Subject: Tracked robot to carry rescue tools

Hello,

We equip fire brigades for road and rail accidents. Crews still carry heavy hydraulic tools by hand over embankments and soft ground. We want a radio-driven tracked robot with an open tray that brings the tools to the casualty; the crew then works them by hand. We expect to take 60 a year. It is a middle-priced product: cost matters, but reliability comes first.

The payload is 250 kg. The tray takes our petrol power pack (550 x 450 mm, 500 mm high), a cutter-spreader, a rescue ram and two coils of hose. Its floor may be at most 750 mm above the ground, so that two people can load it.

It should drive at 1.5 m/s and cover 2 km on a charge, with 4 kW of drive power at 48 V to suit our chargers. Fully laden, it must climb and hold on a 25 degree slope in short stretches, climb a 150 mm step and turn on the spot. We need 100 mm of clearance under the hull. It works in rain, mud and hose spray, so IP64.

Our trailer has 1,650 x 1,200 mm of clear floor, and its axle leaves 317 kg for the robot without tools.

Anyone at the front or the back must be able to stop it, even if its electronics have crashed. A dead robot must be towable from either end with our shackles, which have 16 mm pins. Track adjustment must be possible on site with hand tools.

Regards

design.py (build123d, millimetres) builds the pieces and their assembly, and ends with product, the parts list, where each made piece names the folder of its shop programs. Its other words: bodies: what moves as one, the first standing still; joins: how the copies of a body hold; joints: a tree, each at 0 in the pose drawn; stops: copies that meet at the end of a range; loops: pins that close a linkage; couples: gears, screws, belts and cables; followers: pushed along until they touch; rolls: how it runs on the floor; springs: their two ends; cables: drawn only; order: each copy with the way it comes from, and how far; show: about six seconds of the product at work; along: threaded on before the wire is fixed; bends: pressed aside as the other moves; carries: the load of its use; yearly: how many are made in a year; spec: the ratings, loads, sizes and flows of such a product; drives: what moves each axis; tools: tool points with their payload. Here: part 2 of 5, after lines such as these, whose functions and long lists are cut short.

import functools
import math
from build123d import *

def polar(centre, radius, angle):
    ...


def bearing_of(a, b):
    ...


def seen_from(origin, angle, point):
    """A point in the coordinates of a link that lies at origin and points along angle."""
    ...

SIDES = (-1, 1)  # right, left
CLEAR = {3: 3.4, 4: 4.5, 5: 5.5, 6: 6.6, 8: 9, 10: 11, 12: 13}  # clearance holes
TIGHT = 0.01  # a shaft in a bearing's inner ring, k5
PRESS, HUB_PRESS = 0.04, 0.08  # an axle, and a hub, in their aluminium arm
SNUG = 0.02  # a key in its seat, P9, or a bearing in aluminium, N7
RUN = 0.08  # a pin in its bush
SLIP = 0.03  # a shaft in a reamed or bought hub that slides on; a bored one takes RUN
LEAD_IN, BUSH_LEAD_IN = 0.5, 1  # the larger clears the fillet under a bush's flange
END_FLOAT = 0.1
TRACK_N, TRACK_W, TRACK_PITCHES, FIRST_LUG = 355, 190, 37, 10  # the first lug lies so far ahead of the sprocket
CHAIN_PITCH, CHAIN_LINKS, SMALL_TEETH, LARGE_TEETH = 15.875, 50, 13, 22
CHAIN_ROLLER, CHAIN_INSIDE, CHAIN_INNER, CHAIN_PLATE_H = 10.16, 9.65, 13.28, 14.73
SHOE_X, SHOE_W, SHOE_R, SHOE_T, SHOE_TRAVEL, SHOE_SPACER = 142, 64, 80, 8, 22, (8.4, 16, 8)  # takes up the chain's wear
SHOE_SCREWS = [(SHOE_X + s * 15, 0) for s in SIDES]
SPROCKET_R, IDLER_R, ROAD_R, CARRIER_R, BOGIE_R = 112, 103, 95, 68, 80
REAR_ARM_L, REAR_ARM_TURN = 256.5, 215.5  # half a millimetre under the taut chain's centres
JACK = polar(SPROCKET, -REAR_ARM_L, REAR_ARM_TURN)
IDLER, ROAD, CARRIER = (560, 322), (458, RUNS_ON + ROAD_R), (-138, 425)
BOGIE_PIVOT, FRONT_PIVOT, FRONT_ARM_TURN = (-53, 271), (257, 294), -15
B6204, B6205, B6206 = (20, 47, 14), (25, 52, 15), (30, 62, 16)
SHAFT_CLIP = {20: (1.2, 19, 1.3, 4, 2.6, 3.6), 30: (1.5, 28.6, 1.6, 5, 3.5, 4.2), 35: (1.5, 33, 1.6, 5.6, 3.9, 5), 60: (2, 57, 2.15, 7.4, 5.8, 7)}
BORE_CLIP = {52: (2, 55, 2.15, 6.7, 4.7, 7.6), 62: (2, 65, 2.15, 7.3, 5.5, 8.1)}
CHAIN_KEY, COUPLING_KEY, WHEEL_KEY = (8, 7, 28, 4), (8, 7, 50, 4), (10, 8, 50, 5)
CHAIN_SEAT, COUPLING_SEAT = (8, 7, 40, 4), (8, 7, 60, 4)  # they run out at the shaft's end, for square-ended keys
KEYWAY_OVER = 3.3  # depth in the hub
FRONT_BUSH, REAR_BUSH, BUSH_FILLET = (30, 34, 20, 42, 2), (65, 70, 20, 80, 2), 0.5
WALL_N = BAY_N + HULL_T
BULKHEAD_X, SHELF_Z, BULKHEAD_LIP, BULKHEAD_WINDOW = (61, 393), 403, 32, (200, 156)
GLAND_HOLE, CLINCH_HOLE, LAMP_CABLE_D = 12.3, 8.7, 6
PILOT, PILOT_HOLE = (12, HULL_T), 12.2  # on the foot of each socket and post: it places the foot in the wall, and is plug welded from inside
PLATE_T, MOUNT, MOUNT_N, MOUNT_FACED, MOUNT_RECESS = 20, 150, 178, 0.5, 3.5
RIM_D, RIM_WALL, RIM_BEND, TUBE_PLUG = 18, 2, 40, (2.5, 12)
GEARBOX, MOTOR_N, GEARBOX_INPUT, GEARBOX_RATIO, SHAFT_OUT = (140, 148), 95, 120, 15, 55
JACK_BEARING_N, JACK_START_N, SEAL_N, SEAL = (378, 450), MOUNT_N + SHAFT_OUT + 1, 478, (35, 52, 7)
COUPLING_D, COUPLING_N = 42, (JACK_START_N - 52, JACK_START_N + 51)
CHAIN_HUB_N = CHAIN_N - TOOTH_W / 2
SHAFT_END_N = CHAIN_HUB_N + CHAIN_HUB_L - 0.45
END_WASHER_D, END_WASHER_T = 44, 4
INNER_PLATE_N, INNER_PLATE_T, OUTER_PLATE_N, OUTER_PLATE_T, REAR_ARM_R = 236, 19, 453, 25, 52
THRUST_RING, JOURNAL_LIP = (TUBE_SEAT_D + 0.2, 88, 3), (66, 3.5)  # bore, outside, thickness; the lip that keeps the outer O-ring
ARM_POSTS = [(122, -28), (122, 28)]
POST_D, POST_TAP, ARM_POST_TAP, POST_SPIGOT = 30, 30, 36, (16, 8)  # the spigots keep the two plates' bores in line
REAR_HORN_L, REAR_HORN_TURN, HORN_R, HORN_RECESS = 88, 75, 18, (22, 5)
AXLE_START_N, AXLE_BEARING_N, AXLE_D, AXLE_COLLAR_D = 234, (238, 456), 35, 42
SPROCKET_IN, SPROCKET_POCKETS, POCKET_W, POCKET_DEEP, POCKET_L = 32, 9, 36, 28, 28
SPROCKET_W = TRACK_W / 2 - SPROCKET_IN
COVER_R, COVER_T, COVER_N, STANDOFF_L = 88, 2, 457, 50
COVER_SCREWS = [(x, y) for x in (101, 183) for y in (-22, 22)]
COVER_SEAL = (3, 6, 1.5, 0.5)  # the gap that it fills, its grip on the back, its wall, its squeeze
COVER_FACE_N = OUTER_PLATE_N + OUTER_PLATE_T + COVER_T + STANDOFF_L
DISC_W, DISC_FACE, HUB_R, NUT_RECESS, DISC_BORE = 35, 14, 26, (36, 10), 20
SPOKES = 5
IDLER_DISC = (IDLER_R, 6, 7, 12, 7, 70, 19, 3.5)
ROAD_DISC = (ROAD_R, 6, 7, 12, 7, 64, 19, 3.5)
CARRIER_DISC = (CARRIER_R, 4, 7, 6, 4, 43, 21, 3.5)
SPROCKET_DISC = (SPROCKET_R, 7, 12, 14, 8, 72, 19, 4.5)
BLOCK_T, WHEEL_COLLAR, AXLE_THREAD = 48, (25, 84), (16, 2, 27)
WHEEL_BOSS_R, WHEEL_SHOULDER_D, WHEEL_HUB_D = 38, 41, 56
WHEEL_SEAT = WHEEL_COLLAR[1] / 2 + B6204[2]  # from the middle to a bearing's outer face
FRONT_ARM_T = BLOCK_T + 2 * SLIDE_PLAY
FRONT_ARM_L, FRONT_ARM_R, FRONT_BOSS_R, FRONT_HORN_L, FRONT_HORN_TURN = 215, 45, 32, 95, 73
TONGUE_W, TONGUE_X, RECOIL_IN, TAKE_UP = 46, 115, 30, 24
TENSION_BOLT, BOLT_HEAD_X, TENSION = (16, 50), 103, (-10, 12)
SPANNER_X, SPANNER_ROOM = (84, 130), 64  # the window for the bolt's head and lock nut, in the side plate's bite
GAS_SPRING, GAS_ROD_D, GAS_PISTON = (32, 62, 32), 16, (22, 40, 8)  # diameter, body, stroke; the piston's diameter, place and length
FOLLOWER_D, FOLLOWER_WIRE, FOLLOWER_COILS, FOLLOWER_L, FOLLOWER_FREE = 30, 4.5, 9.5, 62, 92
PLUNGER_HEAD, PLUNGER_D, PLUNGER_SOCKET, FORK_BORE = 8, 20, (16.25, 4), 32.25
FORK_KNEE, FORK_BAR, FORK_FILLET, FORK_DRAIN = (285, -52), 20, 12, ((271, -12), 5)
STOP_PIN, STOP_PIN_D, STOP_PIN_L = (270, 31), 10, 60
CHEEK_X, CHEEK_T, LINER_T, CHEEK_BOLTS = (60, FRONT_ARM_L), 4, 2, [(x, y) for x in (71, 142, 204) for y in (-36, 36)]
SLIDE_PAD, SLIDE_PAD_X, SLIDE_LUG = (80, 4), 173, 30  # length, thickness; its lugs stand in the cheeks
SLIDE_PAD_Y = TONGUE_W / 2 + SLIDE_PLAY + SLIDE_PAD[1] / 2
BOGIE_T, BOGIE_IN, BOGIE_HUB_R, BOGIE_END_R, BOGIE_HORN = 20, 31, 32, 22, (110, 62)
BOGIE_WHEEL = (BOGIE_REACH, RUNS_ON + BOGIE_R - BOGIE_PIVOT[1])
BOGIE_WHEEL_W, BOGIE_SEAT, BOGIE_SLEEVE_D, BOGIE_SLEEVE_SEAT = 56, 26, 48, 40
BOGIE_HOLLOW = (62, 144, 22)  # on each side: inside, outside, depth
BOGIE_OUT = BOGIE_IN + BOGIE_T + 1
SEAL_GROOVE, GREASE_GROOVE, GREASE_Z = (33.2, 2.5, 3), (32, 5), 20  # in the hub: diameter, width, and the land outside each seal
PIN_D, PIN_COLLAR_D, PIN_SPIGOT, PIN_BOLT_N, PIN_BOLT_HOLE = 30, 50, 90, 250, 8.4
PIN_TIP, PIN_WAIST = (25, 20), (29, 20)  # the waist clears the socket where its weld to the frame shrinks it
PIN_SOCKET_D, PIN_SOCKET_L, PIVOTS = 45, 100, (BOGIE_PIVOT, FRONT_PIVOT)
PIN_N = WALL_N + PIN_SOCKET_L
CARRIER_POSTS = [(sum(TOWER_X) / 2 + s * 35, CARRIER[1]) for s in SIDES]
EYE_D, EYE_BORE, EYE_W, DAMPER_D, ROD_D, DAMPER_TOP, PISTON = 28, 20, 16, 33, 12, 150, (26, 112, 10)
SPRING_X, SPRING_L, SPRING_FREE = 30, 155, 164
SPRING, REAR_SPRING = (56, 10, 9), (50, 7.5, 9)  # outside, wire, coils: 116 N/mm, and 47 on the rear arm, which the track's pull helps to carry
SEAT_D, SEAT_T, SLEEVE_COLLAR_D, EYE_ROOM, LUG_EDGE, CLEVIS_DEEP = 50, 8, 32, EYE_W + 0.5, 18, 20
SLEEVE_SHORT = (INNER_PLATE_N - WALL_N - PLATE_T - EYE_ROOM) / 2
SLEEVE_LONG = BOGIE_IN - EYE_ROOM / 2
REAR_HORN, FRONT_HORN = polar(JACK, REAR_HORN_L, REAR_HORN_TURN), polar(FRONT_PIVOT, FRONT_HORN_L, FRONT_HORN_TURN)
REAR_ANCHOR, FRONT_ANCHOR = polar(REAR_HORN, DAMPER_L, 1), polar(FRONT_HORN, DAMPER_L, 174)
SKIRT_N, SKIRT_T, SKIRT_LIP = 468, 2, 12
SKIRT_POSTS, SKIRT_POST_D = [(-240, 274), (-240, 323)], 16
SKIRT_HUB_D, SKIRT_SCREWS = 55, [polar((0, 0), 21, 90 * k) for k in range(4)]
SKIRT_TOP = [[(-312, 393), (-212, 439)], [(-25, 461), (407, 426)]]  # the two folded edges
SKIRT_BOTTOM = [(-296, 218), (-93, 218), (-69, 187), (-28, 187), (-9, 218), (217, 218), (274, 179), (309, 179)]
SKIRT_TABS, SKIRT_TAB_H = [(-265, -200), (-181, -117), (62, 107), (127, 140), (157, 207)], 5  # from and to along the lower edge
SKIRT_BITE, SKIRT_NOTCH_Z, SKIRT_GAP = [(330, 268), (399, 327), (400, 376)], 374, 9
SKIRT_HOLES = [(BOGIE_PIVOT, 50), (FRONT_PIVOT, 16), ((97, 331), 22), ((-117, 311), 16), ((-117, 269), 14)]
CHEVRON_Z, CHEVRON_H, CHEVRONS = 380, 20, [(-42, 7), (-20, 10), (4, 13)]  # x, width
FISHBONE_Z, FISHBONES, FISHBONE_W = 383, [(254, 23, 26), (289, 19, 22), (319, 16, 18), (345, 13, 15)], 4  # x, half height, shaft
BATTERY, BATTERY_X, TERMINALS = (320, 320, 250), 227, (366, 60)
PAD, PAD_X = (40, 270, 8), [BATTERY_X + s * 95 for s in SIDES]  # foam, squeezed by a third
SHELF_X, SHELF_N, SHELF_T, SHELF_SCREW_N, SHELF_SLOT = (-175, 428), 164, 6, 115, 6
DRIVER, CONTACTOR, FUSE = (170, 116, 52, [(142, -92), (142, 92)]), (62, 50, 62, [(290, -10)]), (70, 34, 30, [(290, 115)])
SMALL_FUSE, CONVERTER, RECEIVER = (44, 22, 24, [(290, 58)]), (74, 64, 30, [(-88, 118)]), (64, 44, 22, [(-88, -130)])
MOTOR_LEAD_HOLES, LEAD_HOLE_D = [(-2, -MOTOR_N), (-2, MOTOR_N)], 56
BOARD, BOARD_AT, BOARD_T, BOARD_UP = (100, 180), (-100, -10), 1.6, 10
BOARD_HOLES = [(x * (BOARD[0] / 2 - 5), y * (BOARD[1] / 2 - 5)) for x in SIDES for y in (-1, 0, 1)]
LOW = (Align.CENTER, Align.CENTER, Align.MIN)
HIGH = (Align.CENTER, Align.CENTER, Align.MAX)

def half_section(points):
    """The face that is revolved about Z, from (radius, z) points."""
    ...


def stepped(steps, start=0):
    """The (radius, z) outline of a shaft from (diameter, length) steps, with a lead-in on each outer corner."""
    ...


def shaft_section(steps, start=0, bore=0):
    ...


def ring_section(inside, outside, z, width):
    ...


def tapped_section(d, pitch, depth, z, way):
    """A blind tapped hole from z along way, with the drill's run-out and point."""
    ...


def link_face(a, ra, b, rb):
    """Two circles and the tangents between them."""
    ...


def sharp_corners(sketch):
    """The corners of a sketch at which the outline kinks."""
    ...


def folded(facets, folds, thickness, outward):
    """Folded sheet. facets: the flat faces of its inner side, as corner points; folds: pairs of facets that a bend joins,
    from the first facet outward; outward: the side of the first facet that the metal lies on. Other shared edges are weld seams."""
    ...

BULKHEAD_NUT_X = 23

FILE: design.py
# ---------------------------------------------------------------- Side plate and chain cover

def make_left_side_plate():
    (a, b), (c, d) = SKIRT_TOP
    lift = lambda p, n=SKIRT_N: (p[0], n, p[1])
    square = lambda p, q: polar(p, 40, bearing_of(*q) - 90)
    face = [lift(p) for p in (a, b, square(b, (a, b)), square(c, (c, d)), c, d, (d[0], SKIRT_BOTTOM[-1][1]), (a[0] - 20, SKIRT_BOTTOM[-1][1]))]
    lips = [[lift(p), lift(q), lift(q, SKIRT_N - SKIRT_LIP), lift(p, SKIRT_N - SKIRT_LIP)] for p, q in SKIRT_TOP]
    below = SKIRT_BOTTOM[-1][1] - 10
    with BuildPart() as plate:
        add(folded([face, *lips], [(0, 1), (0, 2)], SKIRT_T, (0, 1, 0)))
        with BuildSketch(Plane.XZ.offset(-SKIRT_N)):
            with BuildLine():  # lower edge, and the bites for the front wheels
                Polyline((d[0] + 10, d[1] - 14), (d[0] + 10, below), (a[0] - 40, below), (a[0] - 40, SKIRT_BOTTOM[0][1]), *SKIRT_BOTTOM)
                ThreePointArc(SKIRT_BOTTOM[-1], *SKIRT_BITE[:2])
                ThreePointArc(*SKIRT_BITE[1:], (d[0] + 10, d[1] - 14))
            make_face()
            for start, end in SKIRT_TABS:
                with Locations(((start + end) / 2, SKIRT_BOTTOM[0][1])):
                    Rectangle(end - start, 2 * SKIRT_TAB_H, mode=Mode.SUBTRACT)
            with BuildLine():  # notch for the carrier roller
                ends = [polar(p, 12, bearing_of(*edge) - 90) for p, edge in ((b, (a, b)), (c, (c, d)))]
                ThreePointArc(ends[0], ((b[0] + c[0]) / 2, SKIRT_NOTCH_Z), ends[1])
                Line(*ends)
            make_face()
            for place, hole in SKIRT_HOLES + [(p, CLEAR[8]) for p in SKIRT_POSTS] + [(JACK, 2 * (COVER_R + SKIRT_GAP))]:
                with Locations(place):
                    Circle(hole / 2)
            with Locations(FRONT_PIVOT):
                with Locations(*SKIRT_SCREWS):
                    Circle(CLEAR[6] / 2)
            for x, w in CHEVRONS:
                with Locations((x, CHEVRON_Z)):
                    Polygon((0, -CHEVRON_H), (w, -CHEVRON_H), (w + 9, 0), (w, CHEVRON_H), (0, CHEVRON_H), (9, 0), align=None)
            for x, h, shaft in FISHBONES:
                with Locations((x, FISHBONE_Z)):
                    Rectangle(shaft, FISHBONE_W, align=(Align.MIN, Align.CENTER))
                    Polygon((-h / 2 - 2, -h), (-h / 2 + 2, -h), (4, 0), (-h / 2 + 2, h), (-h / 2 - 2, h), (-3, 0), align=None)
        extrude(amount=-SKIRT_T, mode=Mode.SUBTRACT)
    return plate.part


def make_right_side_plate():
    with BuildPart() as plate:
        add(make_left_side_plate())
        mirror(about=Plane.XZ, mode=Mode.REPLACE)
    return plate.part


def make_cover_face():
    with BuildPart() as face:
        with BuildSketch():
            add(link_face((0, 0), COVER_R, (REAR_ARM_L, 0), COVER_R))
            with Locations(*COVER_SCREWS):
                Circle(CLEAR[6] / 2, mode=Mode.SUBTRACT)
        extrude(amount=COVER_T)
    return face.part


def make_cover_band():
    with BuildPart() as band:
        with BuildSketch():
            add(link_face((0, 0), COVER_R, (REAR_ARM_L, 0), COVER_R))
            add(link_face((0, 0), COVER_R - COVER_T, (REAR_ARM_L, 0), COVER_R - COVER_T), mode=Mode.SUBTRACT)
            with Locations((REAR_ARM_L / 2, COVER_R)):
                Rectangle(0.4, 4 * COVER_T, mode=Mode.SUBTRACT)  # butt seam, welded
        extrude(amount=COVER_FACE_N - COVER_N)
    return band.part


def make_cover_back():
    """Closes the chain's room behind"""
    r = COVER_R - COVER_T - COVER_SEAL[0]
    with BuildPart() as back:
        with BuildSketch():
            add(link_face((0, 0), r, (REAR_ARM_L, 0), r))
            Circle(REAR_BUSH[3] / 2 + 1, mode=Mode.SUBTRACT)
            with Locations((REAR_ARM_L, 0)):
                Circle(AXLE_COLLAR_D / 2, mode=Mode.SUBTRACT)
            with Locations(*COVER_SCREWS):
                Circle(CLEAR[6] / 2, mode=Mode.SUBTRACT)
            with Locations(*SHOE_SCREWS):
                Circle(CLEAR[8] / 2, mode=Mode.SUBTRACT)
        extrude(amount=COVER_T)
    return back.part


def make_cover_seal():
    """An edge trim round the back, which keeps the chain's grease in and the mud out"""
    (gap, grip, wall, squeeze), inside = COVER_SEAL, COVER_R - COVER_T
    oval = lambda r: link_face((0, 0), r, (REAR_ARM_L, 0), r)
    with BuildPart() as seal:
        extrude(oval(inside + squeeze), amount=COVER_T / 2 + wall, both=True)
        extrude(oval(inside - gap - grip), amount=COVER_T / 2 + wall, both=True, mode=Mode.SUBTRACT)
        extrude(oval(inside - gap), amount=COVER_T / 2, both=True, mode=Mode.SUBTRACT)
    return seal.part


# ---------------------------------------------------------------- Equipment shelf

def feet(unit):
    """The screw holes of a unit on the shelf, about its middle."""
    length, width = unit[:2]
    return [(x * (length / 2 + 6), y * (width / 2 - 8)) for x in SIDES for y in (SIDES if width > 100 else (0,))]


UNIT_SCREWS = [(x + u, y + v) for unit in (DRIVER, CONTACTOR, FUSE, SMALL_FUSE, CONVERTER, RECEIVER) for x, y in unit[3] for u, v in feet(unit)]
BOARD_POSTS = [(BOARD_AT[0] + x, BOARD_AT[1] + y) for x, y in BOARD_HOLES]
SHELF_SCREWS = [(x + way * BULKHEAD_NUT_X, s * SHELF_SCREW_N) for x, way in zip(BULKHEAD_X, SIDES) for s in SIDES]


def make_shelf():
    with BuildPart() as shelf:
        with BuildSketch():
            with Locations((sum(SHELF_X) / 2, 0)):
                RectangleRounded(SHELF_X[1] - SHELF_X[0], 2 * SHELF_N, 10)
            with Locations((TERMINALS[0], 0)):
                RectangleRounded(44, 2 * TERMINALS[1] + 50, 10, mode=Mode.SUBTRACT)  # the battery's terminals
            with Locations(*SHELF_SCREWS):
                SlotCenterToCenter(SHELF_SLOT, CLEAR[6] + 1, mode=Mode.SUBTRACT)  # room for the welded bulkheads to stray
            for places, d in ((MOTOR_LEAD_HOLES, LEAD_HOLE_D), (UNIT_SCREWS, 4), (BOARD_POSTS, 3)):
                with Locations(*places):
                    Circle(d / 2, mode=Mode.SUBTRACT)
        extrude(amount=SHELF_T)
    return shelf.part


def make_battery_pad():
    with BuildPart() as pad:
        with BuildSketch():
            RectangleRounded(*PAD[:2], 5)
        extrude(amount=PAD[2])
    return pad.part


def make_control_board():
    with BuildPart() as board:
        with BuildSketch():
            Rectangle(*BOARD)
            with Locations(*BOARD_HOLES):
                Circle(3.2 / 2, mode=Mode.SUBTRACT)
        extrude(amount=BOARD_T)
    return board.part


# ---------------------------------------------------------------- Shafts, pins and posts

PITCH = {3: 0.5, 4: 0.7, 6: 1, 8: 1.25, 10: 1.5, 12: 1.75, 16: 2}
END_TAP, SKIRT_TAP, RELIEF = 24, 22, 4.15


def tapped(d, depth, z, way):
    return tapped_section(d, PITCH[d], depth, z, way)


def relief_section(d, z):
    """The undercut at which a thread ends."""
    return ring_section(d - 1.5 * PITCH[d], d + 1, z, RELIEF)


def keyseat_face(key, shaft_d, z):
    with BuildSketch(Plane((shaft_d / 2 - key[3], 0, z), x_dir=(0, 0, 1), z_dir=(1, 0, 0))) as seat:
        SlotOverall(key[2], key[0] - SNUG)
    return seat.sketch


def keyway_face(key, bore):
    with BuildSketch() as way:
        Rectangle(bore / 2 + KEYWAY_OVER, key[0], align=(Align.MIN, Align.CENTER))
    return way.sketch


CHAIN_KEY_N = CHAIN_HUB_N + CHAIN_KEY[2] / 2 + 1
COUPLING_KEY_N = (MOUNT_N + SHAFT_OUT - COUPLING_KEY[2] / 2, JACK_START_N + COUPLING_KEY[2] / 2)
JACK_STEPS = [(B6205[0] - SLIP, JACK_BEARING_N[0] - 2 - JACK_START_N), (B6205[0] + TIGHT, B6205[2] + 2), (30, JACK_BEARING_N[1] - JACK_BEARING_N[0] - B6205[2]),
              (B6205[0] + TIGHT, B6205[2]), (B6205[0] - SLIP, SHAFT_END_N - JACK_BEARING_N[1] - B6205[2])]
JACK_KEYS = [(COUPLING_SEAT, B6205[0], COUPLING_KEY_N[1]), (CHAIN_SEAT, B6205[0], CHAIN_KEY_N)]


def make_jackshaft():
    with BuildPart() as shaft:
        revolve(shaft_section(JACK_STEPS, JACK_START_N), Axis.Z)
        revolve(tapped(10, END_TAP, SHAFT_END_N, -1), Axis.Z, mode=Mode.SUBTRACT)
        for key, d, z in JACK_KEYS:
            extrude(keyseat_face(key, d, z), amount=key[1], mode=Mode.SUBTRACT)
    return shaft.part


WHEEL_KEY_N = [TRACK_N + s * (SPROCKET_IN + SPROCKET_W / 2) for s in SIDES]
DRIVE_AXLE_STEPS = [(B6206[0] + TIGHT, AXLE_BEARING_N[0] + B6206[2] - AXLE_START_N), (AXLE_D - RUN, TRACK_N - SPROCKET_IN - AXLE_BEARING_N[0] - B6206[2]),
                    (AXLE_COLLAR_D, 2 * SPROCKET_IN), (AXLE_D - RUN, AXLE_BEARING_N[1] - TRACK_N - SPROCKET_IN), (B6206[0] + TIGHT, B6206[2]),
                    (B6206[0] - SLIP, SHAFT_END_N - AXLE_BEARING_N[1] - B6206[2])]
DRIVE_AXLE_GROOVES = [(30, AXLE_BEARING_N[0] - SHAFT_CLIP[30][2]), (35, TRACK_N - TRACK_W / 2 - SHAFT_CLIP[35][2]), (35, TRACK_N + TRACK_W / 2)]
DRIVE_AXLE_KEYS = [(WHEEL_KEY, AXLE_D, n) for n in WHEEL_KEY_N] + [(CHAIN_SEAT, B6206[0], CHAIN_KEY_N)]


def make_drive_axle():
    with BuildPart() as axle:
        revolve(shaft_section(DRIVE_AXLE_STEPS, AXLE_START_N), Axis.Z)
        for d, z in DRIVE_AXLE_GROOVES:
            revolve(ring_section(SHAFT_CLIP[d][1], d + 1, z, SHAFT_CLIP[d][2]), Axis.Z, mode=Mode.SUBTRACT)
        revolve(tapped(10, END_TAP, SHAFT_END_N, -1), Axis.Z, mode=Mode.SUBTRACT)
        for key, d, z in DRIVE_AXLE_KEYS:
            extrude(keyseat_face(key, d, z), amount=key[1], mode=Mode.SUBTRACT)
    return axle.part


COUPLING_STEPS = [(COUPLING_D, COUPLING_N[1] - COUPLING_N[0])]
COUPLING_SCREW_Z = COUPLING_KEY_N[1] - COUPLING_N[0]


def make_coupling():
    with BuildPart() as sleeve:
        revolve(shaft_section(COUPLING_STEPS, bore=B6205[0]), Axis.Z)
        extrude(keyway_face(COUPLING_KEY, B6205[0]), amount=COUPLING_STEPS[0][1], mode=Mode.SUBTRACT)
        with Locations(Location((0, 0, COUPLING_SCREW_Z), (0, -90, 0))):
            Cylinder(6 / 2, COUPLING_D, align=LOW, mode=Mode.SUBTRACT)  # M6 set screw
    return sleeve.part


SEAL_SLEEVE_STEPS = [(SEAL[0], CHAIN_HUB_N - JACK_BEARING_N[1] - B6205[2])]
AXLE_SPACER_STEPS = [(38, CHAIN_HUB_N - AXLE_BEARING_N[1] - B6206[2])]


def make_seal_sleeve():
    with BuildPart() as sleeve:
        revolve(shaft_section(SEAL_SLEEVE_STEPS, bore=B6205[0] + SLIP), Axis.Z)
    return sleeve.part


def make_axle_spacer():
    with BuildPart() as spacer:
        revolve(shaft_section(AXLE_SPACER_STEPS, bore=B6206[0] + SLIP), Axis.Z)
    return spacer.part


def make_end_washer():
    with BuildPart() as washer:
        revolve(ring_section(CLEAR[10], END_WASHER_D, 0, END_WASHER_T), Axis.Z)
    return washer.part


FRONT_HUB_N = TRACK_N + FRONT_ARM_T / 2 + FRONT_BUSH[4] + END_FLOAT
BOGIE_CAP_N = TRACK_N + BOGIE_OUT + END_FLOAT
HUB_PILOT = 10
SPIGOT_STEPS = [(PIN_TIP[0] - RUN, PIN_TIP[1]), PIN_WAIST, (PIN_D - RUN, PIN_SPIGOT - PIN_TIP[1] - PIN_WAIST[1])]
FRONT_PIN_STEPS = [*SPIGOT_STEPS, (PIN_COLLAR_D, 2 * TRACK_N - FRONT_HUB_N - PIN_N), (PIN_D - RUN, 2 * (FRONT_HUB_N - TRACK_N) + HUB_PILOT)]
BOGIE_PIN_STEPS = [*SPIGOT_STEPS, (PIN_COLLAR_D, 2 * TRACK_N - BOGIE_CAP_N - PIN_N), (PIN_D - RUN, 2 * (BOGIE_CAP_N - TRACK_N))]
PIN_SOCKET_STEPS, PIN_BOLT_Z = [PILOT, (PIN_SOCKET_D, PIN_SOCKET_L)], PIN_BOLT_N - PIN_N
SOCKET_STEP, SOCKET_DEEP = PIN_SPIGOT - PIN_TIP[1] + 1, PIN_SPIGOT + 3
SOCKET_BORE = [(PIN_D / 2 + LEAD_IN, 0), (PIN_D / 2, -LEAD_IN), (PIN_D / 2, -SOCKET_STEP), (PIN_TIP[0] / 2, -SOCKET_STEP), (PIN_TIP[0] / 2, -SOCKET_DEEP)]


def make_pin_socket():
    """Its mouth is at z = 0."""
    with BuildPart() as socket:
        revolve(shaft_section(PIN_SOCKET_STEPS, -PIN_SOCKET_L - PILOT[1]), Axis.Z)
        revolve(half_section([(0, 0), *SOCKET_BORE, (0, -SOCKET_DEEP)]), Axis.Z, mode=Mode.SUBTRACT)
        with Locations(Location((0, 0, PIN_BOLT_Z), (0, 90, 0))):
            Hole(PIN_BOLT_HOLE / 2)
    return socket.part


def pivot_pin(steps):
    """Its collar bears on the socket's mouth at z = 0, and a cross bolt keeps it there."""
    with BuildPart() as pin:
        revolve(shaft_section(steps, -PIN_SPIGOT), Axis.Z)
        revolve(tapped(10, END_TAP, steps[-2][1] + steps[-1][1], -1), Axis.Z, mode=Mode.SUBTRACT)
        with Locations(Location((0, 0, PIN_BOLT_Z), (0, 90, 0))):
            Hole(PIN_BOLT_HOLE / 2)
    return pin.part


def make_front_pin():
    return pivot_pin(FRONT_PIN_STEPS)


def make_bogie_pin():
    return pivot_pin(BOGIE_PIN_STEPS)


ARM_SPIGOT = (POST_SPIGOT[0] - SLIP, POST_SPIGOT[1])
ARM_POST_STEPS = [ARM_SPIGOT, (POST_D, OUTER_PLATE_N - INNER_PLATE_N - INNER_PLATE_T), ARM_SPIGOT]
CARRIER_POST_STEPS = [PILOT, (POST_D, TRACK_N - BLOCK_T / 2 - WALL_N)]
SKIRT_POST_STEPS = [PILOT, (SKIRT_POST_D, SKIRT_N - WALL_N)]


def post(steps, thread, depth, ends=(1,)):
    """Stands with its lower shoulder on z = 0; tapped at its upper end (1), or at both."""
    low, high = -steps[0][1], sum(length for _, length in steps[1:])
    with BuildPart() as bar:
        revolve(shaft_section(steps, low), Axis.Z)
        for end in ends:
            revolve(tapped(thread, depth, high if end > 0 else low, -end), Axis.Z, mode=Mode.SUBTRACT)
    return bar.part


def make_arm_post():
    return post(ARM_POST_STEPS, 12, ARM_POST_TAP, SIDES)


def make_carrier_post():
    return post(CARRIER_POST_STEPS, 12, POST_TAP)


def make_side_plate_post():
    return post(SKIRT_POST_STEPS, 8, SKIRT_TAP)


SKIRT_HUB_STEPS = [(SKIRT_HUB_D, SKIRT_N - FRONT_HUB_N)]
SKIRT_HUB_WEB, SKIRT_HUB_BORE, SKIRT_HUB_TAP = 15, 22, 16


def make_side_plate_hub():
    """Keeps the front arm on its pin, and carries the side plate."""
    top, web = SKIRT_HUB_STEPS[0][1], HUB_PILOT + SKIRT_HUB_WEB
    inside = [(SKIRT_HUB_BORE / 2, top), (SKIRT_HUB_BORE / 2, web), (CLEAR[10] / 2, web), (CLEAR[10] / 2, HUB_PILOT), (PIN_D / 2, HUB_PILOT), (PIN_D / 2, LEAD_IN), (PIN_D / 2 + LEAD_IN, 0)]
    with BuildPart() as hub:
        revolve(half_section(stepped(SKIRT_HUB_STEPS) + inside), Axis.Z)
        with Locations(*SKIRT_SCREWS):
            add(revolve(tapped(6, SKIRT_HUB_TAP, top, -1), Axis.Z, mode=Mode.PRIVATE), mode=Mode.SUBTRACT)
    return hub.part


def sleeve_steps(collar):
    return [(SLEEVE_COLLAR_D, collar), (EYE_BORE - RUN, EYE_ROOM)]


SLEEVE_BORE = 12.5


def damper_sleeve(collar):
    """The screw clamps it, and the damper's eye turns on it."""
    with BuildPart() as sleeve:
        revolve(half_section(stepped(sleeve_steps(collar)) + [(SLEEVE_BORE / 2, collar + EYE_ROOM), (SLEEVE_BORE / 2, 0)]), Axis.Z)
    return sleeve.part


def make_short_sleeve():
    return damper_sleeve(SLEEVE_SHORT)


def make_long_sleeve():
    return damper_sleeve(SLEEVE_LONG)


CLEVIS_GRIP, CLEVIS_GROOVE_Z = 10, FRONT_ARM_T + 2 * END_FLOAT
CLEVIS_PIN_STEPS = [(25, 3), (EYE_BORE + PRESS, CLEVIS_GRIP), (EYE_BORE - RUN, CLEVIS_GROOVE_Z + 4.5 - CLEVIS_GRIP)]


def make_clevis_pin():
    """Carries an eye of the front damper between two ears; it is tight in the outer one, so that it does not turn in them."""
    with BuildPart() as pin:
        revolve(shaft_section(CLEVIS_PIN_STEPS, -CLEVIS_PIN_STEPS[0][1]), Axis.Z)
        revolve(ring_section(SHAFT_CLIP[20][1], EYE_BORE + 1, CLEVIS_GROOVE_Z, SHAFT_CLIP[20][2]), Axis.Z, mode=Mode.SUBTRACT)
    return pin.part


# ---------------------------------------------------------------- Wheels

DISC_N = TRACK_W / 2 - DISC_W  # from the track's middle to a disc's back
HALF_AXLE = [(AXLE_THREAD[0], AXLE_THREAD[2]), (DISC_BORE - SLIP, TRACK_W / 2 - NUT_RECESS[1] - 2 - WHEEL_SEAT), (B6204[0] + TIGHT, B6204[2])]
WHEEL_AXLE_STEPS = HALF_AXLE + [WHEEL_COLLAR] + HALF_AXLE[::-1]
WHEEL_AXLE_HALF = sum(length for _, length in WHEEL_AXLE_STEPS) / 2


def make_wheel_axle():
    shoulder = WHEEL_AXLE_HALF - AXLE_THREAD[2]
    with BuildPart() as axle:
        revolve(shaft_section(WHEEL_AXLE_STEPS, -WHEEL_AXLE_HALF), Axis.Z)
        for z in (shoulder, -shoulder - RELIEF):
            revolve(relief_section(AXLE_THREAD[0], z), Axis.Z, mode=Mode.SUBTRACT)
    return axle.part


WHEEL_HUB_STEPS = [(WHEEL_HUB_D - 1, WHEEL_SEAT - BLOCK_T / 2), (WHEEL_HUB_D + HUB_PRESS, BLOCK_T), (WHEEL_HUB_D + 4, 4), (WHEEL_HUB_D - 1, WHEEL_SEAT - BLOCK_T / 2 - 4)]
HUB_LAND = WHEEL_COLLAR[1] / 2 - END_FLOAT
WHEEL_HUB_BORE = [(B6204[1] / 2 + LEAD_IN, WHEEL_SEAT), (B6204[1] / 2, WHEEL_SEAT - LEAD_IN), (B6204[1] / 2, HUB_LAND), (WHEEL_SHOULDER_D / 2, HUB_LAND)]
WHEEL_SPACER_LINE = [(20, WHEEL_SEAT - DISC_N), (20, -1), (13.5, -1), (13.5, 0)]


def make_wheel_hub():
    """Pressed through the fork or the carrier block, it holds a bearing close behind each disc"""
    with BuildPart() as hub:
        revolve(half_section(stepped(WHEEL_HUB_STEPS, -WHEEL_SEAT) + WHEEL_HUB_BORE + [(r, -z) for r, z in WHEEL_HUB_BORE[::-1]]), Axis.Z)
    return hub.part


def make_wheel_spacer():
    """Hands the nut's force on from the disc's back to the bearing's inner ring"""
    with BuildPart() as spacer:
        revolve(half_section(WHEEL_SPACER_LINE + [(DISC_BORE / 2, 0), (DISC_BORE / 2, WHEEL_SEAT - DISC_N)]), Axis.Z)
    return spacer.part


@functools.cache
def spoke_windows(disc, hub_r=HUB_R):
    """The openings between five forked spokes: a large one between spokes and a small one in each fork."""
    radius, rim_w, root, neck, branch, fork_r, spread, corner = disc
    with BuildSketch() as spoke:
        Polygon((0, -root / 2), (hub_r, -root / 2), (fork_r, -neck / 2), (fork_r, neck / 2), (hub_r, root / 2), (0, root / 2), align=None)
        for s in SIDES:
            tip = polar((0, 0), radius - rim_w / 2, s * spread)
            with Locations(Location((fork_r - 3, 0), bearing_of((fork_r - 3, 0), tip))):
                Rectangle(math.dist((fork_r - 3, 0), tip) + rim_w, branch, align=(Align.MIN, Align.CENTER))
    with BuildSketch() as windows:
        Circle(radius - rim_w)
        Circle(hub_r, mode=Mode.SUBTRACT)
        with PolarLocations(0, SPOKES):
            add(spoke.sketch, mode=Mode.SUBTRACT)
    return Sketch([offset(offset(face, -corner), corner).face() for face in windows.faces()])

def disc_line(radius):
    """A disc's turned outline, with its face at z = 0 and its back below."""
    bore, recess, deep = DISC_BORE / 2, NUT_RECESS[0] / 2, NUT_RECESS[1]
    return stepped([(2 * radius, DISC_W)], -DISC_W) + [(recess + LEAD_IN, 0), (recess, -LEAD_IN), (recess, -deep), (bore, -deep), (bore, -DISC_W)]


def disc_recess(disc):
    """Inner and outer diameter of the hollow behind the spokes"""
    return 2 * (HUB_R - 1), 2 * (disc[0] - disc[1] + 0.5)


def spoked_disc(disc):
    with BuildPart() as wheel:
        revolve(half_section(disc_line(disc[0])), Axis.Z)
        revolve(ring_section(*disc_recess(disc), -DISC_W, DISC_W - DISC_FACE), Axis.Z, mode=Mode.SUBTRACT)
        extrude(spoke_windows(disc), amount=DISC_FACE, dir=(0, 0, -1), mode=Mode.SUBTRACT)
    return wheel.part


def make_idler_disc():
    return spoked_disc(IDLER_DISC)


def make_road_disc():
    return spoked_disc(ROAD_DISC)


def make_carrier_disc():
    return spoked_disc(CARRIER_DISC)


SPROCKET_STEPS, SPROCKET_HUB_R, SPROCKET_RECESS_R, SPROCKET_FACE = [(2 * SPROCKET_R, SPROCKET_W)], 32, 76, 28


def tooth_pocket():
    """The room for one guide tooth."""
    with BuildSketch() as pocket:
        root = SPROCKET_R - POCKET_DEEP
        Polygon((root, -POCKET_W / 4 - 2), (SPROCKET_R + 12, -POCKET_W / 2 - 3), (SPROCKET_R + 12, POCKET_W / 2 + 3), (root, POCKET_W / 4 + 2), align=None)
        fillet(pocket.vertices().group_by(Axis.X)[0], 7)
    return pocket.sketch


def make_sprocket_wheel():
    with BuildPart() as wheel:
        revolve(shaft_section(SPROCKET_STEPS, -SPROCKET_W, AXLE_D), Axis.Z)
        extrude(keyway_face(WHEEL_KEY, AXLE_D), amount=-SPROCKET_W, mode=Mode.SUBTRACT)
        extrude(spoke_windows(SPROCKET_DISC, SPROCKET_HUB_R + 2), amount=SPROCKET_FACE, dir=(0, 0, -1), mode=Mode.SUBTRACT)
        revolve(ring_section(2 * SPROCKET_HUB_R, 2 * SPROCKET_RECESS_R, -SPROCKET_W, SPROCKET_W - SPROCKET_FACE + 1), Axis.Z, mode=Mode.SUBTRACT)
        pocket = tooth_pocket()
        with BuildSketch(Plane.XY.offset(-SPROCKET_W)):
            with PolarLocations(0, SPROCKET_POCKETS):
                add(pocket)
        extrude(amount=POCKET_L, mode=Mode.SUBTRACT)
    return wheel.part


BOGIE_WHEEL_STEPS = [(2 * BOGIE_R, BOGIE_WHEEL_W)]
BOGIE_LAND, BOGIE_BORE = BOGIE_SEAT - B6204[2], B6204[1] - SNUG


def make_bogie_wheel():
    """Runs between the track's guide teeth"""
    half, seat, land = BOGIE_WHEEL_W / 2, BOGIE_BORE / 2, WHEEL_SHOULDER_D / 2
    bore = [(seat + LEAD_IN, half), (seat, half - LEAD_IN), (seat, BOGIE_LAND), (land, BOGIE_LAND)]
    with BuildPart() as wheel:
        revolve(half_section(stepped(BOGIE_WHEEL_STEPS, -half) + bore + [(r, -z) for r, z in bore[::-1]]), Axis.Z)
        for z in (-half, half - BOGIE_HOLLOW[2]):
            revolve(ring_section(*BOGIE_HOLLOW[:2], z, BOGIE_HOLLOW[2]), Axis.Z, mode=Mode.SUBTRACT)
    return wheel.part


BOGIE_AXLE_STEPS = [(B6204[0] - TIGHT, 2 * BOGIE_SEAT + 3.5), (27, BOGIE_IN - BOGIE_SEAT), (B6204[0] + PRESS, BOGIE_T - 1)]
BOGIE_AXLE_START, BOGIE_AXLE_GROOVE = -BOGIE_SEAT - 3.5, -BOGIE_SEAT - SHAFT_CLIP[20][2]


def make_bogie_axle():
    with BuildPart() as axle:
        revolve(shaft_section(BOGIE_AXLE_STEPS, BOGIE_AXLE_START), Axis.Z)
        revolve(ring_section(SHAFT_CLIP[20][1], B6204[0] + 1, BOGIE_AXLE_GROOVE, SHAFT_CLIP[20][2]), Axis.Z, mode=Mode.SUBTRACT)
        revolve(tapped(10, END_TAP, BOGIE_IN + BOGIE_T - 1, -1), Axis.Z, mode=Mode.SUBTRACT)
    return axle.part


BOGIE_HUB_STEPS = [(BOGIE_SLEEVE_D, BOGIE_IN - END_FLOAT / 2), (BOGIE_SLEEVE_SEAT + HUB_PRESS, BOGIE_OUT - BOGIE_IN)]
BOGIE_SEAL_Z = (SEAL_GROOVE[2] + SEAL_GROOVE[1] / 2, BOGIE_OUT - SEAL_GROOVE[2] - SEAL_GROOVE[1] / 2)
HUB_GROOVES = [(*SEAL_GROOVE[:2], z) for z in BOGIE_SEAL_Z] + [(*GREASE_GROOVE, GREASE_Z)]  # diameter, width, middle


def make_bogie_hub():
    with BuildPart() as hub:
        revolve(shaft_section(BOGIE_HUB_STEPS, END_FLOAT / 2, PIN_D), Axis.Z)
        for d, width, z in HUB_GROOVES:
            revolve(ring_section(0, d, z - width / 2, width), Axis.Z, mode=Mode.SUBTRACT)
        with Locations(Location((0, 0, GREASE_Z), (0, 90, 0))):
            Cylinder(6 / 2, BOGIE_SLEEVE_D, align=LOW, mode=Mode.SUBTRACT)  # M6 grease nipple
    return hub.part


# ---------------------------------------------------------------- Swing arms

ARM_FILLET = 12
REAR_HORN_ON_ARM = seen_from(JACK, REAR_ARM_TURN, REAR_HORN)
FRONT_HORN_ON_ARM = seen_from(FRONT_PIVOT, FRONT_ARM_TURN, FRONT_HORN)
FORK_WHEELS = [seen_from(FRONT_PIVOT, FRONT_ARM_TURN, p) for p in (IDLER, ROAD)]
CARRIER_HOLES = [seen_from(CARRIER, 0, p) for p in CARRIER_POSTS + [FRONT_ANCHOR]]


def blended(*faces):
    """The outline of several links as one, with a radius in each inner corner."""
    with BuildSketch() as outline:
        for face in faces:
            add(face)
        fillet(sharp_corners(outline), ARM_FILLET)
    return outline.sketch


def bore_section(d, top, bottom, shoulder, lead):
    """A bore with a lead-in at each end; with a shoulder (diameter, z), a smaller hole goes on from that z."""
    rest = [(d / 2, shoulder[1]), (shoulder[0] / 2, shoulder[1]), (shoulder[0] / 2, bottom)] if shoulder else [(d / 2, bottom + lead), (d / 2 + lead, bottom)]
    return half_section([(0, top), (d / 2 + lead, top), (d / 2, top - lead), *rest, (0, bottom)])


def bore(d, thickness, shoulder=None, clip_z=None, lead=LEAD_IN):
    """The cutter of a bore through a plate that is centred on z = 0, with its shoulder and circlip groove."""
    with BuildPart(mode=Mode.PRIVATE) as cutter:
        revolve(bore_section(d, thickness / 2, -thickness / 2, shoulder, lead), Axis.Z)
        if clip_z is not None:
            revolve(ring_section(0, BORE_CLIP[d][1], clip_z, BORE_CLIP[d][2]), Axis.Z)
    return cutter.part


def clevis_gap(eye, turn):
    """The saw cut for a damper's eye, open toward turn."""
    with BuildSketch() as gap:
        with Locations(Location(polar(eye, -CLEVIS_DEEP, turn), turn)):
            Rectangle(3 * CLEVIS_DEEP, 3 * CLEVIS_DEEP, align=(Align.MIN, Align.CENTER))
    return gap.sketch


def inner_plate_outline():
    return blended(link_face((0, 0), REAR_ARM_R, (REAR_ARM_L, 0), REAR_ARM_R), link_face((0, 0), 30, REAR_HORN_ON_ARM, HORN_R))


def make_rear_arm_inner():
    with BuildPart() as plate:
        extrude(inner_plate_outline(), amount=INNER_PLATE_T / 2, both=True)
        add(bore(REAR_BUSH[1], INNER_PLATE_T, lead=BUSH_LEAD_IN), mode=Mode.SUBTRACT)
        with Locations((REAR_ARM_L, 0)):
            add(bore(B6206[1] - SNUG, INNER_PLATE_T), mode=Mode.SUBTRACT)
        with Locations(*ARM_POSTS):
            Hole(POST_SPIGOT[0] / 2)
        for s in SIDES:  # either face may be the outer one, and sinks the screw's head clear of the track
            with Locations(Location((*REAR_HORN_ON_ARM, s * INNER_PLATE_T / 2), (90 - 90 * s, 0, 0))):
                CounterBoreHole(SLEEVE_BORE / 2, HORN_RECESS[0] / 2, HORN_RECESS[1])
    return plate.part


OUTER_SHOULDER = (54, AXLE_BEARING_N[1] - OUTER_PLATE_N - OUTER_PLATE_T / 2)
JOURNAL_SHOULDER = (JOURNAL_LIP[0], JOURNAL_LIP[1] - OUTER_PLATE_T / 2)
POST_COUNTERBORE = (25, 15.5)


def outer_plate_outline():
    return link_face((0, 0), REAR_ARM_R, (REAR_ARM_L, 0), REAR_ARM_R)


def make_rear_arm_outer():
    with BuildPart() as plate:
        extrude(outer_plate_outline(), amount=OUTER_PLATE_T / 2, both=True)
        add(bore(REAR_BUSH[1], OUTER_PLATE_T, JOURNAL_SHOULDER, lead=BUSH_LEAD_IN), mode=Mode.SUBTRACT)
        with Locations((REAR_ARM_L, 0)):
            add(bore(B6206[1], OUTER_PLATE_T, OUTER_SHOULDER, OUTER_SHOULDER[1] + B6206[2]), mode=Mode.SUBTRACT)
        with Locations(*[(x, y, OUTER_PLATE_T / 2) for x, y in ARM_POSTS]):
            CounterBoreHole(POST_SPIGOT[0] / 2, POST_COUNTERBORE[0] / 2, POST_COUNTERBORE[1])
        with Locations(*COVER_SCREWS):
            Hole(6 / 2)  # M6
        with Locations(*SHOE_SCREWS):
            Hole(8 / 2)  # M8
    return plate.part


def bogie_outline():
    return blended(link_face((0, 0), BOGIE_HUB_R, BOGIE_WHEEL, BOGIE_END_R), link_face((0, 0), BOGIE_HUB_R, BOGIE_HORN, HORN_R))


def make_bogie_arm():
    with BuildPart() as arm:
        extrude(bogie_outline(), amount=BOGIE_T / 2, both=True)
        add(bore(BOGIE_SLEEVE_SEAT, BOGIE_T), mode=Mode.SUBTRACT)
        with Locations(BOGIE_WHEEL):
            add(bore(B6204[0], BOGIE_T), mode=Mode.SUBTRACT)
        with Locations((*BOGIE_HORN, BOGIE_T / 2)):  # sinks the screw's head clear of the carrier roller
            CounterBoreHole(SLEEVE_BORE / 2, HORN_RECESS[0] / 2, HORN_RECESS[1])
    return arm.part


def carrier_outline():
    return blended(link_face((0, 0), WHEEL_BOSS_R, CARRIER_HOLES[1], 19), link_face(CARRIER_HOLES[1], 19, CARRIER_HOLES[2], HORN_R))


def make_carrier_block():
    with BuildPart() as block:
        extrude(carrier_outline(), amount=BLOCK_T / 2, both=True)
        add(bore(WHEEL_HUB_D, BLOCK_T), mode=Mode.SUBTRACT)
        with Locations(*CARRIER_HOLES[:2]):
            Hole(CLEAR[12] / 2)
        with Locations(CARRIER_HOLES[2]):
            Hole(EYE_BORE / 2)
        extrude(clevis_gap(CARRIER_HOLES[2], 0), amount=EYE_ROOM / 2, both=True, mode=Mode.SUBTRACT)
    return block.part


def front_arm_outline():
    full = CHEEK_BOLTS[0][0]
    with BuildSketch() as body:
        add(link_face((0, 0), FRONT_BOSS_R, (full, 0), FRONT_ARM_R))
        with Locations((full, 0)):
            Rectangle(FRONT_ARM_L - full, 2 * FRONT_ARM_R, align=(Align.MIN, Align.CENTER))
        add(link_face((0, 0), FRONT_BOSS_R, FRONT_HORN_ON_ARM, HORN_R))
        fillet([v for v in sharp_corners(body) if v.X < full], ARM_FILLET)
        fillet(body.vertices().group_by(Axis.X)[-1], 3)
    return body.sketch


def spanner_window():
    with BuildSketch() as window:
        with Locations((sum(SPANNER_X) / 2, 0)):
            RectangleRounded(SPANNER_X[1] - SPANNER_X[0], SPANNER_ROOM, 6.5)
    return window.sketch


def slide_outline():
    """The room for the fork's tongue and its two pads."""
    with BuildSketch() as slide:
        add(spanner_window())
        with Locations((sum(SPANNER_X) / 2, 0)):
            Rectangle(FRONT_ARM_L, 2 * SLIDE_PAD_Y + SLIDE_PAD[1], align=(Align.MIN, Align.CENTER))
    return slide.sketch


TENSION_TAP = SPANNER_X[0] - (BOLT_HEAD_X + TENSION[0] - TENSION_BOLT[1]) + 4


def make_front_arm():
    with BuildPart() as arm:
        extrude(front_arm_outline(), amount=FRONT_ARM_T / 2, both=True)
        extrude(slide_outline(), amount=FRONT_ARM_T / 2, both=True, mode=Mode.SUBTRACT)
        add(bore(FRONT_BUSH[1], FRONT_ARM_T, lead=BUSH_LEAD_IN), mode=Mode.SUBTRACT)
        with Locations(*CHEEK_BOLTS):
            Hole(CLEAR[6] / 2)
        with Locations(FRONT_HORN_ON_ARM):
            Hole(EYE_BORE / 2)
        extrude(clevis_gap(FRONT_HORN_ON_ARM, 90), amount=EYE_ROOM / 2, both=True, mode=Mode.SUBTRACT)
        with Locations(Location((SPANNER_X[0], 0, 0), (0, 90, 0))):
            add(revolve(tapped(TENSION_BOLT[0], TENSION_TAP, 0, -1), Axis.Z, mode=Mode.PRIVATE), mode=Mode.SUBTRACT)
    return arm.part


def fork_outline():
    with BuildSketch() as fork:
        for wheel in FORK_WHEELS:
            add(link_face(wheel, WHEEL_BOSS_R, FORK_KNEE, FORK_BAR))
        with Locations((TONGUE_X, 0)):
            Rectangle(FORK_KNEE[0] - TONGUE_X, TONGUE_W, align=(Align.MIN, Align.CENTER))
        fillet([v for v in sharp_corners(fork) if v.X > FRONT_ARM_L], FORK_FILLET)
        fillet(fork.vertices().group_by(Axis.X)[0], 3)
    return fork.sketch


GAS_X = BOLT_HEAD_X + 10  # on the bolt's head
PLUNGER_X = GAS_X + GAS_SPRING[1] + GAS_SPRING[2]
FOLLOWER_X = (PLUNGER_X + PLUNGER_HEAD, PLUNGER_X + PLUNGER_HEAD + FOLLOWER_L)
PLUNGER_STEPS = [(GAS_SPRING[0], PLUNGER_HEAD), (PLUNGER_D, FOLLOWER_L)]


def make_fork():
    with BuildPart() as fork:
        extrude(fork_outline(), amount=BLOCK_T / 2, both=True)
        with Locations(*FORK_WHEELS):
            add(bore(WHEEL_HUB_D, BLOCK_T), mode=Mode.SUBTRACT)
        for place, d in ((STOP_PIN, STOP_PIN_D), FORK_DRAIN):
            with Locations(place):
                Hole(d / 2)
        with BuildSketch(Plane.YZ.offset(TONGUE_X)):
            Circle(FORK_BORE / 2)  # for both springs, packed with grease
        extrude(amount=FOLLOWER_X[1] - TONGUE_X, mode=Mode.SUBTRACT)
    return fork.part


def make_spring_plunger():
    """Its stem guides the coil spring, and meets the floor of the fork's bore before the coils close."""
    with BuildPart() as plunger:
        revolve(shaft_section(PLUNGER_STEPS), Axis.Z)
        Cylinder(PLUNGER_SOCKET[0] / 2, PLUNGER_SOCKET[1], align=LOW, mode=Mode.SUBTRACT)  # for the gas spring's rod
    return plunger.part


def cheek_outline():
    with BuildSketch() as outline:
        with Locations((sum(CHEEK_X) / 2, 0)):
            RectangleRounded(CHEEK_X[1] - CHEEK_X[0], 2 * FRONT_ARM_R, 6)
        add(spanner_window(), mode=Mode.SUBTRACT)
        with Locations(*[(SLIDE_PAD_X, s * SLIDE_PAD_Y) for s in SIDES]):
            Rectangle(SLIDE_LUG + 0.4, SLIDE_PAD[1] + 0.4, mode=Mode.SUBTRACT)
    return outline.sketch


def make_cheek_plate():
    x, y = STOP_PIN
    with BuildPart() as cheek:
        with BuildSketch():
            add(cheek_outline())
            add(link_face((CHEEK_BOLTS[-1][0], y), FRONT_ARM_R - y, (x + TAKE_UP, y), FRONT_ARM_R - y))
            with Locations(*CHEEK_BOLTS):
                Circle(CLEAR[6] / 2, mode=Mode.SUBTRACT)
            with Locations((x + (TAKE_UP - RECOIL_IN) / 2, y)):
                SlotOverall(RECOIL_IN + TAKE_UP + STOP_PIN_D, STOP_PIN_D + 0.6, mode=Mode.SUBTRACT)  # ends the fork's travel
        extrude(amount=CHEEK_T / 2, both=True)
    return cheek.part


def make_cheek_liner():
    with BuildPart() as liner:
        with BuildSketch():
            add(cheek_outline())
            with Locations(*CHEEK_BOLTS):
                Circle(CLEAR[6] / 2, mode=Mode.SUBTRACT)
        extrude(amount=LINER_T / 2, both=True)
    return liner.part


def make_slide_pad():
    with BuildPart() as pad:
        with BuildSketch():
            Rectangle(SLIDE_PAD[0], BLOCK_T)
            Rectangle(SLIDE_LUG, BLOCK_T + 2 * (LINER_T + CHEEK_T))
        extrude(amount=SLIDE_PAD[1] / 2, both=True)
    return pad.part


def make_chain_shoe():
    """The rollers of the chain's lower run ride on its arc; it is pushed out on its slots as the chain wears."""
    small, large = pitch_radius(SMALL_TEETH), pitch_radius(LARGE_TEETH)
    lean = math.asin((large - small) / REAR_ARM_L)
    centre = (small + SHOE_X * math.sin(lean) - CHAIN_ROLLER / 2 - 0.3 - SHOE_R) / math.cos(lean)
    with BuildPart() as shoe:
        with BuildSketch() as plate:
            with Locations((SHOE_X, -SHOE_TRAVEL - 11)):
                Rectangle(SHOE_W, SHOE_R, align=(Align.CENTER, Align.MIN))
            with Locations((SHOE_X, centre)):
                Circle(SHOE_R, mode=Mode.INTERSECT)
            fillet(sharp_corners(plate), 6)
            with Locations(*[(x, y - SHOE_TRAVEL / 2) for x, y in SHOE_SCREWS]):
                SlotCenterToCenter(SHOE_TRAVEL, CLEAR[8], rotation=90, mode=Mode.SUBTRACT)
        extrude(amount=SHOE_T / 2, both=True)
    return shoe.part


def coil_spring(outside, wire, length):
    with BuildPart() as spring:
        revolve(ring_section(outside - 2 * wire, outside, 0, length), Axis.Z)
    return spring.part


def make_damper_spring():
    return coil_spring(*SPRING[:2], SPRING_L)


def make_rear_spring():
    return coil_spring(*REAR_SPRING[:2], SPRING_L)


def make_follower_spring():
    return coil_spring(FOLLOWER_D, FOLLOWER_WIRE, FOLLOWER_L)


# ---------------------------------------------------------------- Bought: fasteners, bearings and seals

CAP_HEAD = {3: (5.5, 2.5), 4: (7, 3), 6: (10, 5), 8: (13, 6), 10: (16, 8), 12: (18, 10)}  # ISO 4762: head, key
BUTTON_HEAD = {6: (10.5, 3.3, 4), 8: (14, 4.4, 5), 10: (17.5, 5.5, 6), 12: (21, 6.6, 8)}  # ISO 7380: head, height, key
HEX_HEAD = {8: (13, 5.3), 16: (24, 10)}  # ISO 4017: flats, height
LOCK_NUT = {6: (10, 5.2, 7), 8: (13, 6.8, 9.2), 12: (18, 10.8, 14.4), 16: (24, 14.8, 19.6)}  # ISO 7040: flats, hexagon, all
WASHER = {6: (6.4, 12, 1.6), 8: (8.4, 16, 1.6), 12: (13, 24, 2.5), 16: (17, 30, 3)}  # ISO 7089
LARGE_WASHER = (13, 37, 3)  # ISO 7093
CAP_NUT = {6: (10, 4.8, 12, 8), 10: (16, 8, 20, 12)}  # DIN 1587: flats, hexagon, all, thread
CLINCH_NUT, BONDED_SEAL, JAM_NUT, NUT_FLANGE = (11, 4, 0.9), (8.7, 14, 1), (24, 8), (20, 1.5)
THIN_NUT, GLAND = (18, 6), (8, 15, 3.5, 16.8, 22)  # M12 x 1.5; thread, flats, hexagon, dome, height
RESISTOR_GLAND = (8, 19, 3.5, 21.3, 25)  # M16 x 1.5, for cables of 4.5 to 10


def hexagon(flats, z=0):
    with BuildSketch(Plane.XY.offset(z)) as face:
        RegularPolygon(flats / 2, 6, major_radius=False)
    return face.sketch


def column(*steps):
    """The section of a turned body from (diameter, z from, z to) steps in rising order."""
    points = [p for d, low, high in steps for p in ((d / 2, low), (d / 2, high))]
    return half_section([(0, steps[0][1]), *points, (0, steps[-1][2])])


def cap_screw(d, length):
    head, key = CAP_HEAD[d]
    with BuildPart() as screw:
        revolve(column((d, -length, 0), (head, 0, d)), Axis.Z)
        chamfer(screw.edges().group_by(Axis.Z)[-1], d / 12)
        extrude(hexagon(key, d), amount=-0.55 * d, mode=Mode.SUBTRACT)
    return screw.part


def button_screw(d, length):
    head, high, key = BUTTON_HEAD[d]
    with BuildPart() as screw:
        with BuildSketch(Plane.XZ):
            with BuildLine():
                Polyline((0.2 * head + 0.3, high), (0, high), (0, -length), (d / 2, -length), (d / 2, 0), (head / 2, 0), (head / 2, 0.15 * high))
                RadiusArc((head / 2, 0.15 * high), (0.2 * head + 0.3, high), -0.52 * head)
            make_face()
        revolve(axis=Axis.Z)
        extrude(hexagon(key, high), amount=-0.6 * high, mode=Mode.SUBTRACT)
    return screw.part


def hex_bolt(d, length):
    flats, high = HEX_HEAD[d]
    with BuildPart() as bolt:
        extrude(hexagon(flats), amount=high)
        Cylinder(d / 2, length, align=HIGH)
    return bolt.part


def set_screw(d, length):
    with BuildPart() as screw:
        Cylinder(d / 2, length, align=HIGH)
        extrude(hexagon(d / 2), amount=-0.4 * d, mode=Mode.SUBTRACT)
    return screw.part


def lock_nut(d):
    flats, high, total = LOCK_NUT[d]
    with BuildPart() as nut:
        extrude(hexagon(flats), amount=high)
        revolve(half_section([(0, high), (0.47 * flats, high), (0.47 * flats, total - 1), (0.4 * flats, total), (0, total)]), Axis.Z)
        Hole(d / 2)
    return nut.part


def plain_nut(d, flats, high):
    with BuildPart() as nut:
        extrude(hexagon(flats), amount=high)
        Hole(d / 2)
    return nut.part


def ring(inside, outside, width):
    with BuildPart() as part:
        revolve(ring_section(inside, outside, 0, width), Axis.Z)
    return part.part


def cap_nut(d):
    flats, high, total, deep = CAP_NUT[d]
    with BuildPart() as nut:
        revolve(column((0.95 * flats, high, total)), Axis.Z)
        fillet(nut.edges().group_by(Axis.Z)[-1], 0.44 * flats)
        extrude(hexagon(flats), amount=high)
        Cylinder(d / 2, deep, align=LOW, mode=Mode.SUBTRACT)
    return nut.part


def make_pan_nut():
    with BuildPart() as nut:
        add(cap_nut(6))
        revolve(ring_section(6, NUT_FLANGE[0], 0, NUT_FLANGE[1]), Axis.Z)
    return nut.part


def make_clinch_nut():
    body, high, shank = CLINCH_NUT
    with BuildPart() as nut:
        revolve(column((CLINCH_HOLE, -shank, 0), (body, 0, high)), Axis.Z)
        Hole(6 / 2)
    return nut.part


def o_ring(size):
    bore, cord = size
    with BuildPart() as seal:
        Torus((bore + cord) / 2, cord / 2)
    return seal.part


GREASE_NIPPLE_D = 6  # thread, major diameter
GREASE_NIPPLE_DEEP = 5.5  # length of the thread
GREASE_NIPPLE_AF = 7  # hexagon, across flats
GREASE_NIPPLE_BODY = 3  # height of the hexagon
GREASE_NIPPLE_ANGLE = 0  # the head's lean from the thread's axis
GREASE_NIPPLE_Z = 3  # height at which the head's axis leaves the thread's
GREASE_NIPPLE_OUT = 0  # along the head's axis to its foot
GREASE_NIPPLE_HEAD = 6.5  # diameter of the head's bead, which the coupler grips


def make_grease_nipple_nipple():
    lean = math.radians(GREASE_NIPPLE_ANGLE)
    along = (math.sin(lean), 0, math.cos(lean))
    with BuildPart() as nipple:
        Cylinder(GREASE_NIPPLE_D / 2, GREASE_NIPPLE_DEEP, align=(Align.CENTER, Align.CENTER, Align.MAX))
        chamfer(nipple.edges().group_by(Axis.Z)[0], 0.6)
        with BuildSketch():
            RegularPolygon(GREASE_NIPPLE_AF / 2, 6, major_radius=False, rotation=30)  # a flat faces +x
        extrude(amount=GREASE_NIPPLE_BODY)
        with BuildSketch(Plane(origin=(0, 0, GREASE_NIPPLE_Z), x_dir=(along[2], 0, -along[0]), z_dir=(0, -1, 0))):  # half the head
            f = GREASE_NIPPLE_OUT
            Polygon((0, 0), (3, 0), (3, f), (2.45, f + 1.4), (2.45, f + 2.8), (GREASE_NIPPLE_HEAD / 2, f + 3.8), (GREASE_NIPPLE_HEAD / 2, f + 4.9), (1.6, f + 7.5), (0, f + 7.5), align=None)
        revolve(axis=Axis((0, 0, GREASE_NIPPLE_Z), along))
        with Locations(Plane(origin=(0, 0, GREASE_NIPPLE_Z), x_dir=(along[2], 0, -along[0]), z_dir=along).offset(GREASE_NIPPLE_OUT + 7.5)):
            Cylinder(1, 1, mode=Mode.SUBTRACT)
            with Locations((0, 0, -0.9)):
                Sphere(0.9)  # the ball that closes it
        with Locations((0, 0, -GREASE_NIPPLE_DEEP)):
            Cylinder(1.25, GREASE_NIPPLE_DEEP + GREASE_NIPPLE_Z, align=(Align.CENTER, Align.CENTER, Align.MIN), mode=Mode.SUBTRACT)
    return nipple.part


def make_stop_pin():
    with BuildPart() as pin:
        Cylinder(STOP_PIN_D / 2, STOP_PIN_L, align=LOW)
        chamfer(pin.edges().filter_by(GeomType.CIRCLE), 0.8)
        Hole(0.3 * STOP_PIN_D)
        Box(STOP_PIN_D, 0.1 * STOP_PIN_D, STOP_PIN_L, align=(Align.MIN, Align.CENTER, Align.MIN), mode=Mode.SUBTRACT)
    return pin.part


def standoff(d, flats, length, stud, tap):
    with BuildPart() as post:
        extrude(hexagon(flats), amount=length)
        Cylinder(d / 2, stud, align=HIGH)
        revolve(column((d, length - tap, length)), Axis.Z, mode=Mode.SUBTRACT)
    return post.part


def cable_gland(d, sizes, cable_d):
    thread, flats, high, dome, total = sizes
    with BuildPart() as gland:
        revolve(column((d, -thread, high + 2), (dome, high + 2, total)), Axis.Z)
        fillet(gland.edges().group_by(Axis.Z)[-1], 2.4)
        extrude(hexagon(flats), amount=high)
        Hole(cable_d / 2)
    return gland.part


def tube_plug(d, wall):
    """Its ribs are drawn as they lie in the tube"""
    head, shank = TUBE_PLUG
    with BuildPart() as plug:
        revolve(column((d - 2 * wall + PRESS, -shank, 0), (d, 0, head)), Axis.Z)
        chamfer(plug.edges().group_by(Axis.Z)[-1] + plug.edges().group_by(Axis.Z)[0], 1.5)
    return plug.part


def race_d(bearing):
    return bearing[0] + 0.32 * (bearing[1] - bearing[0])


def inner_ring(bearing):
    with BuildPart() as part:
        revolve(ring_section(bearing[0], race_d(bearing), 0, bearing[2]), Axis.Z)
        chamfer(part.edges().filter_by(GeomType.CIRCLE).sort_by(SortBy.RADIUS)[:2], 0.3)
    return part.part


def outer_ring(bearing):
    """With the balls and both seals."""
    inside, land, outside, width = race_d(bearing) / 2 + 0.1, bearing[1] / 2 - 0.14 * (bearing[1] - bearing[0]), bearing[1] / 2, bearing[2]
    half = [(inside, 0.3), (land, 0.3), (land, 0), (outside - 0.3, 0), (outside, 0.3)]
    with BuildPart() as part:
        revolve(half_section(half + [(r, width - z) for r, z in half[::-1]]), Axis.Z)
    return part.part


def shaft_circlip(d):
    thickness, groove, _, lug, back, gap = SHAFT_CLIP[d]
    with BuildPart() as clip:
        with BuildSketch():
            with Locations((0, 0.2 * back)):
                Circle(groove / 2 + 0.8 * back)
            Rectangle(gap + 2 * lug, groove / 2 + 0.8 * lug, align=(Align.CENTER, Align.MAX))
            Circle(groove / 2, mode=Mode.SUBTRACT)
            Rectangle(gap, groove, align=(Align.CENTER, Align.MAX), mode=Mode.SUBTRACT)
        extrude(amount=thickness)
    return clip.part


def bore_circlip(d):
    thickness, groove, _, lug, back, gap = BORE_CLIP[d]
    with BuildPart() as clip:
        with BuildSketch():
            Circle(groove / 2)
            with Locations((0, -0.2 * back)):
                Circle(groove / 2 - 0.8 * back, mode=Mode.SUBTRACT)
            with Locations((0, lug / 2 - groove / 2 + 1)):
                Rectangle(gap + 10, lug - 1)
            Circle(groove / 2, mode=Mode.INTERSECT)
            Rectangle(gap, groove, align=(Align.CENTER, Align.MAX), mode=Mode.SUBTRACT)
        extrude(amount=thickness)
    return clip.part


def flanged_bush(size):
    """The flange lies on z = 0, and the sleeve goes down."""
    inside, outside, length, flange, thickness = size
    with BuildPart() as bush:
        revolve(column((outside, thickness - length, 0), (flange, 0, thickness)), Axis.Z)
        fillet(bush.edges().filter_by(GeomType.CIRCLE).group_by(Axis.Z)[1].sort_by(SortBy.RADIUS)[0], BUSH_FILLET)
        Hole(inside / 2)
    return bush.part
